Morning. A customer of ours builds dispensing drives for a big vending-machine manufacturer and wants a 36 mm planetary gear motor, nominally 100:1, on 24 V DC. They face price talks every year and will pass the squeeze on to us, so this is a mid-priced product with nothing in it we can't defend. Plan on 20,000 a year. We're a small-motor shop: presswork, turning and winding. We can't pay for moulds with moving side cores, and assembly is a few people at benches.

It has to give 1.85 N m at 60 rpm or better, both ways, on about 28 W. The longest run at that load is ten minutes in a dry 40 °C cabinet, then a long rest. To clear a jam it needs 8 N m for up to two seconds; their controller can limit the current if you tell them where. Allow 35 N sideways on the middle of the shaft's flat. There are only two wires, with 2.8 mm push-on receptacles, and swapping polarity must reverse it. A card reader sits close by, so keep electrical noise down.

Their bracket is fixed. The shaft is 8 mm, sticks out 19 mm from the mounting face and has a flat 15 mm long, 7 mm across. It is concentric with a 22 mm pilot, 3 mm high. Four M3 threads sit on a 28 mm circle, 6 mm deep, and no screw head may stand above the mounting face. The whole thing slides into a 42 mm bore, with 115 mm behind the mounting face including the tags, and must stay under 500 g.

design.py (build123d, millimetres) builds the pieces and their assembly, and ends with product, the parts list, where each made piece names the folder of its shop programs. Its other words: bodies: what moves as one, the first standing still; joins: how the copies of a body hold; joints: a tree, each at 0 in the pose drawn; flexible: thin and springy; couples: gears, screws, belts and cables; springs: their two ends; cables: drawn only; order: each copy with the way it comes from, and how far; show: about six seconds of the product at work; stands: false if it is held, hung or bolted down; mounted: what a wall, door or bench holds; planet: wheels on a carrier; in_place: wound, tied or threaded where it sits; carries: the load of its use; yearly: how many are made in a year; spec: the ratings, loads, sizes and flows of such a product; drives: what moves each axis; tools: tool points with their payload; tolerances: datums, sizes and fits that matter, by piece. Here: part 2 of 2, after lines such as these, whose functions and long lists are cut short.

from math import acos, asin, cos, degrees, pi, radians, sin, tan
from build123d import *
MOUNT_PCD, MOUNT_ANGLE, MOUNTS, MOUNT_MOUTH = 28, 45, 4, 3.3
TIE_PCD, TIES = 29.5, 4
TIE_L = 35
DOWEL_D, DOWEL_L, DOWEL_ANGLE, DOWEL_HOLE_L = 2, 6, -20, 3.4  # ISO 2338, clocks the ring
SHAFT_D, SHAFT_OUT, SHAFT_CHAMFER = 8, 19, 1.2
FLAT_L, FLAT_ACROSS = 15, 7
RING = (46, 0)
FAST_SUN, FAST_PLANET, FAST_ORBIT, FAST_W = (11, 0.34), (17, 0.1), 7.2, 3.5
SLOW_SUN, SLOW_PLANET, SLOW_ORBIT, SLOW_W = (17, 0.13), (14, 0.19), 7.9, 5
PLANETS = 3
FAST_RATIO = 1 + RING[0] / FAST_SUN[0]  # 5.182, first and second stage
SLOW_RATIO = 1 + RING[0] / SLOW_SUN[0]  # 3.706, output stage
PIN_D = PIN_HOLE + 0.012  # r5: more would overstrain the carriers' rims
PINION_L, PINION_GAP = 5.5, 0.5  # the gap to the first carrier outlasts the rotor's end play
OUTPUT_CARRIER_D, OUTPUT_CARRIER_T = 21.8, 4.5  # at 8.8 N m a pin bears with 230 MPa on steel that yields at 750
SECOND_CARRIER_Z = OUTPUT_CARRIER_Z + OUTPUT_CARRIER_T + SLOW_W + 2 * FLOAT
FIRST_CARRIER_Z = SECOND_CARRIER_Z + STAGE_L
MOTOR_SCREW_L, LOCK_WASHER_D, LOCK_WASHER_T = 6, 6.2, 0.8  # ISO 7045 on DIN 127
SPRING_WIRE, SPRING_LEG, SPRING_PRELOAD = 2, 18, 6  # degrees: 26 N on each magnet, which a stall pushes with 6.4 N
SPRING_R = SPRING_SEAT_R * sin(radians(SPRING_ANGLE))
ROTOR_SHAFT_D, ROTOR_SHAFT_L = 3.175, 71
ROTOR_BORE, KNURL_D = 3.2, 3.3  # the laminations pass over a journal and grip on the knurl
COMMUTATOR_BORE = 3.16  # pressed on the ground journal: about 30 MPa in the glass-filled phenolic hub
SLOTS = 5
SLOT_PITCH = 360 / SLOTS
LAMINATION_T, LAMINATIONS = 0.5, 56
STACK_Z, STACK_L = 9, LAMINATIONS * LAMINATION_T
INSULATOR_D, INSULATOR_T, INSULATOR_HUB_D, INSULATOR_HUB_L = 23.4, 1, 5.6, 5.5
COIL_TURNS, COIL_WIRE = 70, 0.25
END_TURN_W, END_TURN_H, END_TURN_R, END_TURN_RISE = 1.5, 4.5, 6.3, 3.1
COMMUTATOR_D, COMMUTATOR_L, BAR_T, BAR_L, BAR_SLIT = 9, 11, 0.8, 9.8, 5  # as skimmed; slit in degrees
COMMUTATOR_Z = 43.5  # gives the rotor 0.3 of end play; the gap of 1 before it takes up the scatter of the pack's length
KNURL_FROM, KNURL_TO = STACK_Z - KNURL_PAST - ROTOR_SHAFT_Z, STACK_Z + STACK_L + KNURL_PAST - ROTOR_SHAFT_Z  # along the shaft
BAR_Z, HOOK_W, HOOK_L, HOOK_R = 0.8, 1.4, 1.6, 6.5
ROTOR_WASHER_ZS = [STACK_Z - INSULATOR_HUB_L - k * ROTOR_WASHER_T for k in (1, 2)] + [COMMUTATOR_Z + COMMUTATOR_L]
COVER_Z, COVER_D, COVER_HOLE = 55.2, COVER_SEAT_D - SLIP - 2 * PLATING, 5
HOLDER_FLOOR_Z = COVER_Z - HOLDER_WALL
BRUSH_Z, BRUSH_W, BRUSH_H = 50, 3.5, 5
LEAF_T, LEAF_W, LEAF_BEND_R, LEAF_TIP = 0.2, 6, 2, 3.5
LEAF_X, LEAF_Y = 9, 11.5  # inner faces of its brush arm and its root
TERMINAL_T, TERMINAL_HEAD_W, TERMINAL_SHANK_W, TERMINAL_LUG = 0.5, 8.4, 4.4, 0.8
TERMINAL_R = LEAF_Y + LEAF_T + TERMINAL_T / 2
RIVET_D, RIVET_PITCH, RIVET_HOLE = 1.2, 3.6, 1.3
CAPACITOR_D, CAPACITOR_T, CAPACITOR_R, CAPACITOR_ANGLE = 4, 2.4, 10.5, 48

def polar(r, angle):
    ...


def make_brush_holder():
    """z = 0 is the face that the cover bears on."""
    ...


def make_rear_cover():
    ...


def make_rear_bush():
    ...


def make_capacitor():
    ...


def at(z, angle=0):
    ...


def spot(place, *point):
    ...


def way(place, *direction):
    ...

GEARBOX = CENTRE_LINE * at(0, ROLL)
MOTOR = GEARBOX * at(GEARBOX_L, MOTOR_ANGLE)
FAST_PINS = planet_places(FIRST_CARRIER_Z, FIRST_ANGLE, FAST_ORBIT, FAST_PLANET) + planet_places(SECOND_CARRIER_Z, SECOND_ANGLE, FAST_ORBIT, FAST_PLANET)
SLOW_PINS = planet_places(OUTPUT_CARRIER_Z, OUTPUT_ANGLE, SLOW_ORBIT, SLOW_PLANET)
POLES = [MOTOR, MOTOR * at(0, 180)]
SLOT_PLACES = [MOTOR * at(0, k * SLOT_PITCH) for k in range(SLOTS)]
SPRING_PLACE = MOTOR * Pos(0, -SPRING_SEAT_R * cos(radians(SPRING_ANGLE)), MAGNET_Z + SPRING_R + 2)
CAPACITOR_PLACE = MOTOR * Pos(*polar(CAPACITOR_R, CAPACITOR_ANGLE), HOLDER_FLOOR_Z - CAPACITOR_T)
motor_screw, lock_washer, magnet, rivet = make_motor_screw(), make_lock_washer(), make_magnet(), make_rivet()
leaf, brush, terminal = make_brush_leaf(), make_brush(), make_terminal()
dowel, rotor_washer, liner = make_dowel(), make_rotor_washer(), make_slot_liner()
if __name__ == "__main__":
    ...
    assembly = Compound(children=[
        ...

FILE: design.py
        *[MOTOR * at(z) * rotor_washer for z in ROTOR_WASHER_ZS],  # Rotor washer
        MOTOR * at(COVER_Z) * make_brush_holder(),  # Brush holder-1
        *[pole * Pos(0, -LEAF_Y - LEAF_T, HOLDER_FLOOR_Z) * Rot(90, 0, 0) * terminal for pole in POLES],  # Terminal
        *[pole * at(BRUSH_Z) * leaf for pole in POLES],  # Brush leaf
        *[pole * at(BRUSH_Z) * brush for pole in POLES],  # Brush
        *[pole * Pos(side * RIVET_PITCH / 2, -LEAF_Y, BRUSH_Z) * Rot(-90, 0, 0) * rivet for pole in POLES for side in (-1, 1)],  # Rivet
        CAPACITOR_PLACE * make_capacitor(),  # Capacitor-1
        MOTOR * at(COVER_Z) * make_rear_cover(),  # Rear cover-1
        MOTOR * at(COVER_Z) * make_rear_bush(),  # Rear bush-1
    ])


# ---------------------------------------------------------------- Product

def copies(name, count):
    return [f"{name}-{k + 1}" for k in range(count)]


def made(name, material, finish, **more):
    return {name: {"folder": name.lower().replace(" ", "_"), "material": material, "finish": finish, **more}}


def hinge(name, on, place):
    return {"name": name, "type": "hinge", "on": on, "moves": name, "at": list(place.position), "axis": REAR}


def put(names, side, travel):
    return {"put": [names] if isinstance(names, str) else names, "from": side, "travel": travel}


def brush_set(n, pole):
    inward = way(pole, 0, 1, 0)
    return {"group": f"brush set {n}", "steps": [
        {"put": [f"Terminal-{n}"]}, put(f"Brush leaf-{n}", inward, 10), put([f"Rivet-{2 * n - 1}", f"Rivet-{2 * n}"], inward, 20),
        put(f"Brush-{n}", way(pole, -1, 0, 0), 20)]}


FRONT, REAR = [0, -1, 0], [0, 1, 0]
STACK, COILS, BARS = copies("Lamination", LAMINATIONS), copies("Coil", SLOTS), copies("Commutator bar", SLOTS)
LINERS, ROTOR_WASHERS = copies("Slot liner", SLOTS), copies("Rotor washer", len(ROTOR_WASHER_ZS))
FAST_PLANETS, FAST_PIN_NAMES = copies("Planet", 2 * PLANETS), copies("Planet pin", 2 * PLANETS)
# Each stage, from the output back: its carrier's body and copy, pins, their places, planets, planet gear, the sun's body and copy, ratio
STAGES = [
    dict(body="output", carrier="Output carrier-1", pins=copies("Output pin", PLANETS), places=SLOW_PINS, planets=copies("Output planet", PLANETS),
         gear=SLOW_PLANET, sun_body="second carrier", sun="Second carrier-1", ratio=SLOW_RATIO),
    dict(body="second carrier", carrier="Second carrier-1", pins=FAST_PIN_NAMES[PLANETS:], places=FAST_PINS[PLANETS:], planets=FAST_PLANETS[PLANETS:],
         gear=FAST_PLANET, sun_body="first carrier", sun="First carrier-1", ratio=FAST_RATIO),
    dict(body="first carrier", carrier="First carrier-1", pins=FAST_PIN_NAMES[:PLANETS], places=FAST_PINS[:PLANETS], planets=FAST_PLANETS[:PLANETS],
         gear=FAST_PLANET, sun_body="rotor", sun="Pinion-1", ratio=FAST_RATIO),
]
COIL_END_Z = STACK_Z + STACK_L + INSULATOR_T + END_TURN_H
LEAD_D, LEAD_R = 0.5, 14.2  # the capacitor's sleeved leads; the longer runs along the holder's wall
LEAD_Z = HOLDER_FLOOR_Z - LEAD_D
COMMUTATOR = f"commutator, 5 bars with hooks, {COMMUTATOR_D} x {COMMUTATOR_BORE}"

product = {
    "name": "36 mm planetary gear motor, 24 V, 100:1",
    "yearly": 20000,
    "pieces": {
        **made("Front flange", "sintered steel", "blackened steel"),
        **made("Output shaft", "steel C45", "steel", set=True),
        **made("Ring housing", "alloy steel 42CrMo4", "zinc steel"),
        **made("Output carrier", "alloy steel 42CrMo4", "steel"),  # as sold, 30 HRC
        **made("Second carrier", "sintered steel", "steel"),
        **made("First carrier", "sintered steel", "steel"),
        **made("Output planet", "case-hardening steel 16MnCr5", "steel"),
        **made("Planet", "sintered steel", "steel"),
        **made("Output pin", "case-hardening steel 16MnCr5", "steel"),  # the planet's journal: 60 HRC and r5, where a stock ISO 2338 pin is soft and m6
        **made("Planet pin", "case-hardening steel 16MnCr5", "steel"),
        **made("Pinion", "alloy steel 42CrMo4", "steel"),
        **made("Thrust washer", "spring steel", "blackened steel"),
        **made("Motor adapter", "zinc", "zinc"),
        **made("Can", "steel DC01", "zinc steel", set=True),  # lugs are staked before the magnets go in, the rim last; one setting step
        **made("Flux sleeve", "galvanised steel DX51D", "zinc steel", set=True),
        **made("Magnet spring", "spring steel", "steel"),
        **made("Rotor shaft", "stainless steel 420", "steel"),
        **made("Lamination", "electrical steel M400-50A", "steel"),  # comes annealed and insulated on the coil
        **made("End insulator", "PA6-GF30", "#e6dcb4 plastic"),
        **made("Slot liner", "PET", "white plastic"),
        **made("Brush holder", "PA6-GF30 V0", "black plastic"),
        **made("Terminal", "brass C260", "tin", set=True),
        **made("Brush leaf", "phosphor bronze", "bronze", flexible=True),
        **made("Rear cover", "steel DC01", "zinc steel"),
        "Bearing outer ring": {"bought": "BEARING 688", "finish": "nickel"},
        "Bearing inner ring": {"bought": "BEARING 688"},
        "Bearing spacer": {"bought": "shim washer 8 x 10 x 1", "material": "spring steel", "finish": "steel"},
        "Shim": {"bought": "shim washer 8 x 10 x 0.2", "material": "spring steel", "finish": "blackened steel"},
        "Circlip": {"bought": "circlip DIN 471 8 x 0.8", "material": "spring steel", "finish": "steel", "flexible": True},
        "Tie screw": {"bought": f"ISO4762 M3x{TIE_L}", "finish": "blackened steel"},
        "Dowel": {"bought": f"ISO2338 {DOWEL_D}x{DOWEL_L}"},
        "Motor screw": {"bought": f"ISO7045 M3x{MOTOR_SCREW_L}"},
        "Lock washer": {"bought": "lock washer DIN 127 B3", "material": "spring steel", "finish": "zinc steel"},
        "Magnet": {"bought": "ferrite arc magnet Y30, 124 deg x 30", "material": "ferrite", "finish": "dark grey paint", "grams": 21.6},
        "Front bush": {"bought": "oil-filled sintered bronze bush 3.175 x 11.5 x 6", "material": "sintered bronze", "finish": "bronze"},
        "Rear bush": {"bought": "oil-filled sintered bronze bush 3.175 x 8 x 3.5", "material": "sintered bronze", "finish": "bronze"},
        "Coil": {"bought": f"enamelled copper wire {COIL_WIRE} class 180, motor winding of {COIL_TURNS} turns, 24 V", "material": "copper", "finish": "copper", "grams": 3.3},
        "Commutator hub": {"bought": COMMUTATOR, "material": "bakelite", "finish": "#4a2c1a plastic"},
        "Commutator bar": {"bought": COMMUTATOR, "material": "copper", "finish": "copper"},
        "Varistor": {"bought": "ring varistor, 5 poles, E10 38 V", "material": "ceramic", "finish": "grey paint", "grams": 0.3},
        "Rotor washer": {"bought": "NYLON M3"},
        "Brush": {"bought": "copper-graphite brush 3.5 x 5", "material": "copper graphite", "finish": "dark grey paint", "grams": 0.3},
        "Rivet": {"bought": "RIVET 1.2x0.7", "finish": "copper"},
        "Capacitor": {"bought": "radial multilayer ceramic capacitor 100 nF 100 V", "material": "ceramic", "finish": "#c8782a plastic", "grams": 0.1},
    },
    # The press fits of the drive
    "tolerances": {
        "Pinion": {"features": [{"at": [0, 0, PINION_L / 2], "size": "H5"}]},
        "Rotor shaft": {"features": [{"at": [ROTOR_SHAFT_D / 2, 0, PINION_L / 2], "size": "h5"},
                                     {"at": [KNURL_D / 2, 0, (KNURL_FROM + KNURL_TO) / 2], "size": "js11"}]},
        **{name: {"features": [{"at": [PIN_D / 2, 0, FAST_W], "size": "js5"}]} for name in ("Planet pin", "Output pin")},  # r5 on the holes' size
        "Output carrier": {"features": [{"at": [*polar(SLOW_ORBIT, k * 360 / PLANETS), OUTPUT_CARRIER_T / 2], "size": "H6"} for k in range(PLANETS)]},
    },
    "bodies": {
        "frame": ["Front flange-1"],
        "output": ["Output shaft-1", "Output carrier-1", *STAGES[0]["pins"], *copies("Bearing inner ring", 2), "Bearing spacer-1", "Shim-1", "Circlip-1"],
        **{stage["body"]: [stage["carrier"], *stage["pins"]] for stage in STAGES[1:]},
        "rotor": ["Rotor shaft-1", "Pinion-1", *STACK, *copies("End insulator", 2), *LINERS, *COILS, "Commutator hub-1", *BARS, "Varistor-1", *ROTOR_WASHERS],
        **{name.lower(): [name] for stage in STAGES for name in stage["planets"]},
    },
    "joins": [
        *[[name, "Output shaft-1", "press"] for name in copies("Bearing inner ring", 2)],
        ["Circlip-1", "Output shaft-1", "snap"],
        ["Output shaft-1", "Output carrier-1", "press"],
        ["Output shaft-1", "Output carrier-1", "stake"],
        *[[pin, stage["carrier"], "press"] for stage in STAGES for pin in stage["pins"]],
        *[[name, "Ring housing-1", "press"] for name in copies("Dowel", 2)],  # m6 in H7, tapped in and trapped between blind holes
        *[[sheet, following, "press"] for sheet, following in zip(STACK, STACK[1:])],  # interlocked: five pegs in five pits
        *[[name, "Rotor shaft-1", "press"] for name in ["Pinion-1", *STACK, "Commutator hub-1"]],
        *[[name, end, "glue"] for name, end in zip(copies("End insulator", 2), (STACK[0], STACK[-1]))],  # wound over, then varnished
        *[[name, end, "tie"] for name in COILS for end in copies("End insulator", 2)],
        *[["Varistor-1", name, "solder"] for name in BARS],
        ["Front bush-1", "Can-1", "press"],
        ["Rear bush-1", "Rear cover-1", "press"],
        *[[name, "Can-1", "magnet"] for name in copies("Magnet", 2)],
        ["Can-1", "Rear cover-1", "stake"],
        ["Flux sleeve-1", "Can-1", "stake"],
        *[[name, "Brush holder-1", "stake"] for name in copies("Terminal", 2)],
        *[[f"Brush-{n}", f"Brush leaf-{n}", "press"] for n in (1, 2)],
        ["Capacitor-1", "Brush holder-1", "glue"],
    ],
    "joints": [
        hinge("output", "frame", GEARBOX),
        hinge("second carrier", "frame", GEARBOX * at(SECOND_CARRIER_Z)),
        hinge("first carrier", "frame", GEARBOX * at(FIRST_CARRIER_Z)),
        hinge("rotor", "frame", MOTOR),
        *[hinge(name.lower(), stage["body"], place * at(OUTPUT_CARRIER_T + 1)) for stage in STAGES for name, place in zip(stage["planets"], stage["places"])],
    ],
    "couples": [
        *[{"follows": stage["sun_body"], "drive": stage["body"], "ratio": stage["ratio"], "between": [stage["sun"], stage["planets"][0]], "planet": True} for stage in STAGES],
        *[{"follows": name.lower(), "drive": stage["body"], "ratio": -RING[0] / stage["gear"][0], "between": [name, "Ring housing-1"], "planet": True}
          for stage in STAGES for name in stage["planets"]],
    ],
    "springs": [{"copy": "Magnet spring-1", "from": ["frame", spot(SPRING_PLACE, -SPRING_R, 0, SPRING_LEG)], "to": ["frame", spot(SPRING_PLACE, SPRING_R, 0, SPRING_LEG)]}],
    "drives": [{"joint": "output", "by": ["Magnet-1", "Coil-1"], "rated": 1.85, "peak": 8.8, "speed": 480, "brake": False}],
    "tools": [{"on": "Output shaft-1", "at": spot(GEARBOX, 0, 0, FLAT_L / 2 - SHAFT_OUT), "payload_kg": 3.5}],
    # Supply: one rail, 24 V DC from the host's fuse, stop switch and H-bridge: 0.28 A unloaded, 1.2 A rated, 7 A stalled.
    # The rated point loses 15 W. Bolted to a metal wall (150 x 150 x 3 aluminium or more), the can settles about 55 K above the room;
    # on a wall that takes no heat it gets there in 15 minutes, and must then rest.
    # The two 2.8 mm tags are the connector; swapping them reverses the shaft. There is no brake, encoder, sensor, fan or board.
    # Circuit: Terminal-1, rivets, Brush leaf-1, Brush-1, commutator, five coils in a closed ring (3.4 ohm), Brush-2, Brush leaf-2, Terminal-2.
    # Each coil ends on the hooks of two neighbouring bars. The varistor lies on all five hooks, the capacitor across the terminals.
    "cables": [
        *[{"d": 0.3, "finish": "copper", "through": [
            ["rotor", spot(place, *polar(END_TURN_R + END_TURN_RISE * f, 2 * SLOT_PITCH * f), COIL_END_Z), REAR],
            ["rotor", spot(place, *polar(HOOK_R, 2 * SLOT_PITCH * f), COMMUTATOR_Z + BAR_Z + HOOK_L / 2), way(place, *polar(-1, 2 * SLOT_PITCH * f), 1)]]}
          for place in SLOT_PLACES for f in (0.25, 0.75)],
        {"d": LEAD_D, "finish": "red plastic", "through": [
            ["frame", spot(CAPACITOR_PLACE, CAPACITOR_D / 2, 0, LEAD_D), way(MOTOR, 1, -0.5, 0)],
            *[["frame", spot(MOTOR, *polar(LEAD_R, a), LEAD_Z), way(MOTOR, *polar(1, a - 90), 0)] for a in (10, -20, -50)],
            ["frame", spot(MOTOR, TERMINAL_HEAD_W / 2, -TERMINAL_R, LEAD_Z), way(MOTOR, -1, 0, 0)]]},
        {"d": LEAD_D, "finish": "black plastic", "through": [
            ["frame", spot(CAPACITOR_PLACE, 0, CAPACITOR_D / 2, LEAD_D), way(MOTOR, 0, 1, 0)],
            ["frame", spot(MOTOR, TERMINAL_HEAD_W / 2, TERMINAL_R, HOLDER_FLOOR_Z - CAPACITOR_T + LEAD_D), way(MOTOR, -1, 0, 0)]]},
    ],
    "order": [
        # The blanking die presses each sheet onto the pegs of the last, against its choke, so the pack leaves the press in one piece
        {"group": "pack", "steps": [{"put": [STACK[0]]}, *[put(name, REAR, 2) for name in STACK[1:]]]},
        {"group": "armature", "steps": [
            {"put": ["Rotor shaft-1"]}, put("@pack", REAR, 60),  # one stroke, to the fixture's stop
            put("End insulator-1", FRONT, 30), put("End insulator-2", REAR, 30), put(LINERS, REAR, 55),
            # The ram clocks the commutator's slits to the slots, and stops at a set length from the front insulator's hub
            put(["Commutator hub-1", *BARS], REAR, 25),
            *[{"put": [name], "in_place": "wound"} for name in COILS],
            put("Varistor-1", REAR, 20),
            # The armature is varnished; then, running on its journals, it has its bars skimmed true within 0.01 and is balanced with putty to G6.3
            *[put(name, FRONT, 20) for name in ROTOR_WASHERS[:-1]], put(ROTOR_WASHERS[-1], REAR, 10)]},
        *[brush_set(n + 1, pole) for n, pole in enumerate(POLES)],
        {"group": "brush gear", "steps": [
            {"put": ["Brush holder-1"]}, put("@brush set 1", FRONT, 25), put("@brush set 2", FRONT, 25), put("Capacitor-1", FRONT, 15)]},
        # Both bushes are pressed in on a sizing pin, which leaves their bores as drawn
        {"group": "cover", "steps": [{"put": ["Rear cover-1"]}, put("Rear bush-1", FRONT, 10)]},
        {"group": "motor", "steps": [
            {"put": ["Can-1"]}, put("Front bush-1", REAR, 65), put(copies("Magnet", 2), REAR, 55), put("Magnet spring-1", REAR, 55),
            # Two pins through the holder's slots keep the brushes apart until they are over the commutator
            put("@armature", REAR, 75), put("@brush gear", REAR, 20), put("@cover", REAR, 15), put("Flux sleeve-1", FRONT, 55),
            # The motor screws take 0.6 N m
            put("Pinion-1", FRONT, 10), put("Motor adapter-1", FRONT, 20), put(copies("Lock washer", 2), FRONT, 15), put(copies("Motor screw", 2), FRONT, 20)]},
        *[{"group": stage["body"], "steps": [{"put": [stage["carrier"]]}, put(stage["pins"], REAR, 10)]} for stage in STAGES[1:]],
        # Each bearing is pressed on by its inner ring, with the shaft's riveted end on an anvil: no force crosses the balls
        {"group": "output", "steps": [
            {"put": ["Output carrier-1"]}, put("Output shaft-1", FRONT, 10), put(STAGES[0]["pins"], REAR, 10),
            put(["Bearing outer ring-2", "Bearing inner ring-2"], FRONT, 30), put("Bearing spacer-1", FRONT, 25)]},
        {"group": "ring", "steps": [{"put": ["Ring housing-1"]}, put("Dowel-1", FRONT, 10), put("Dowel-2", REAR, 10)]},
        {"put": ["Front flange-1"]},
        put("@output", REAR, 35), put(["Bearing outer ring-1", "Bearing inner ring-1"], FRONT, 25), put("Shim-1", FRONT, 20), put("Circlip-1", FRONT, 20),
        # Teeth and pins get 2 g of lithium grease as they go in
        put("@ring", REAR, 15), put(STAGES[0]["planets"], REAR, 25),
        put("@second carrier", REAR, 25), put(STAGES[1]["planets"], REAR, 20),
        put("@first carrier", REAR, 20), put(STAGES[2]["planets"], REAR, 15),
        # The motor is turned until its pinion meshes; the tie screws take thread locker and 1 N m
        put("Thrust washer-1", REAR, 10), put("@motor", REAR, 15), put(copies("Tie screw", TIES), FRONT, 60),
    ],
    "show": [
        {"move": {"output": 90}, "seconds": 1.5}, {"move": {"output": 720}, "seconds": 1.5, "steady": True}, {"move": {"output": 0}, "seconds": 3}],
    "carries": [{"on": ["Output shaft-1"], "newtons": 35}],
    "stands": False,
    "mounted": ["Front flange-1"],
    "spec": {"grams": 443, "volts": 24, "watts": 28, "mates": [["Front flange-1", "M3"], ["Front flange-1", f"PCD {MOUNT_PCD}"]],
             "loads": [{"joint": "output", "newton_metres": 1.85}]},
}
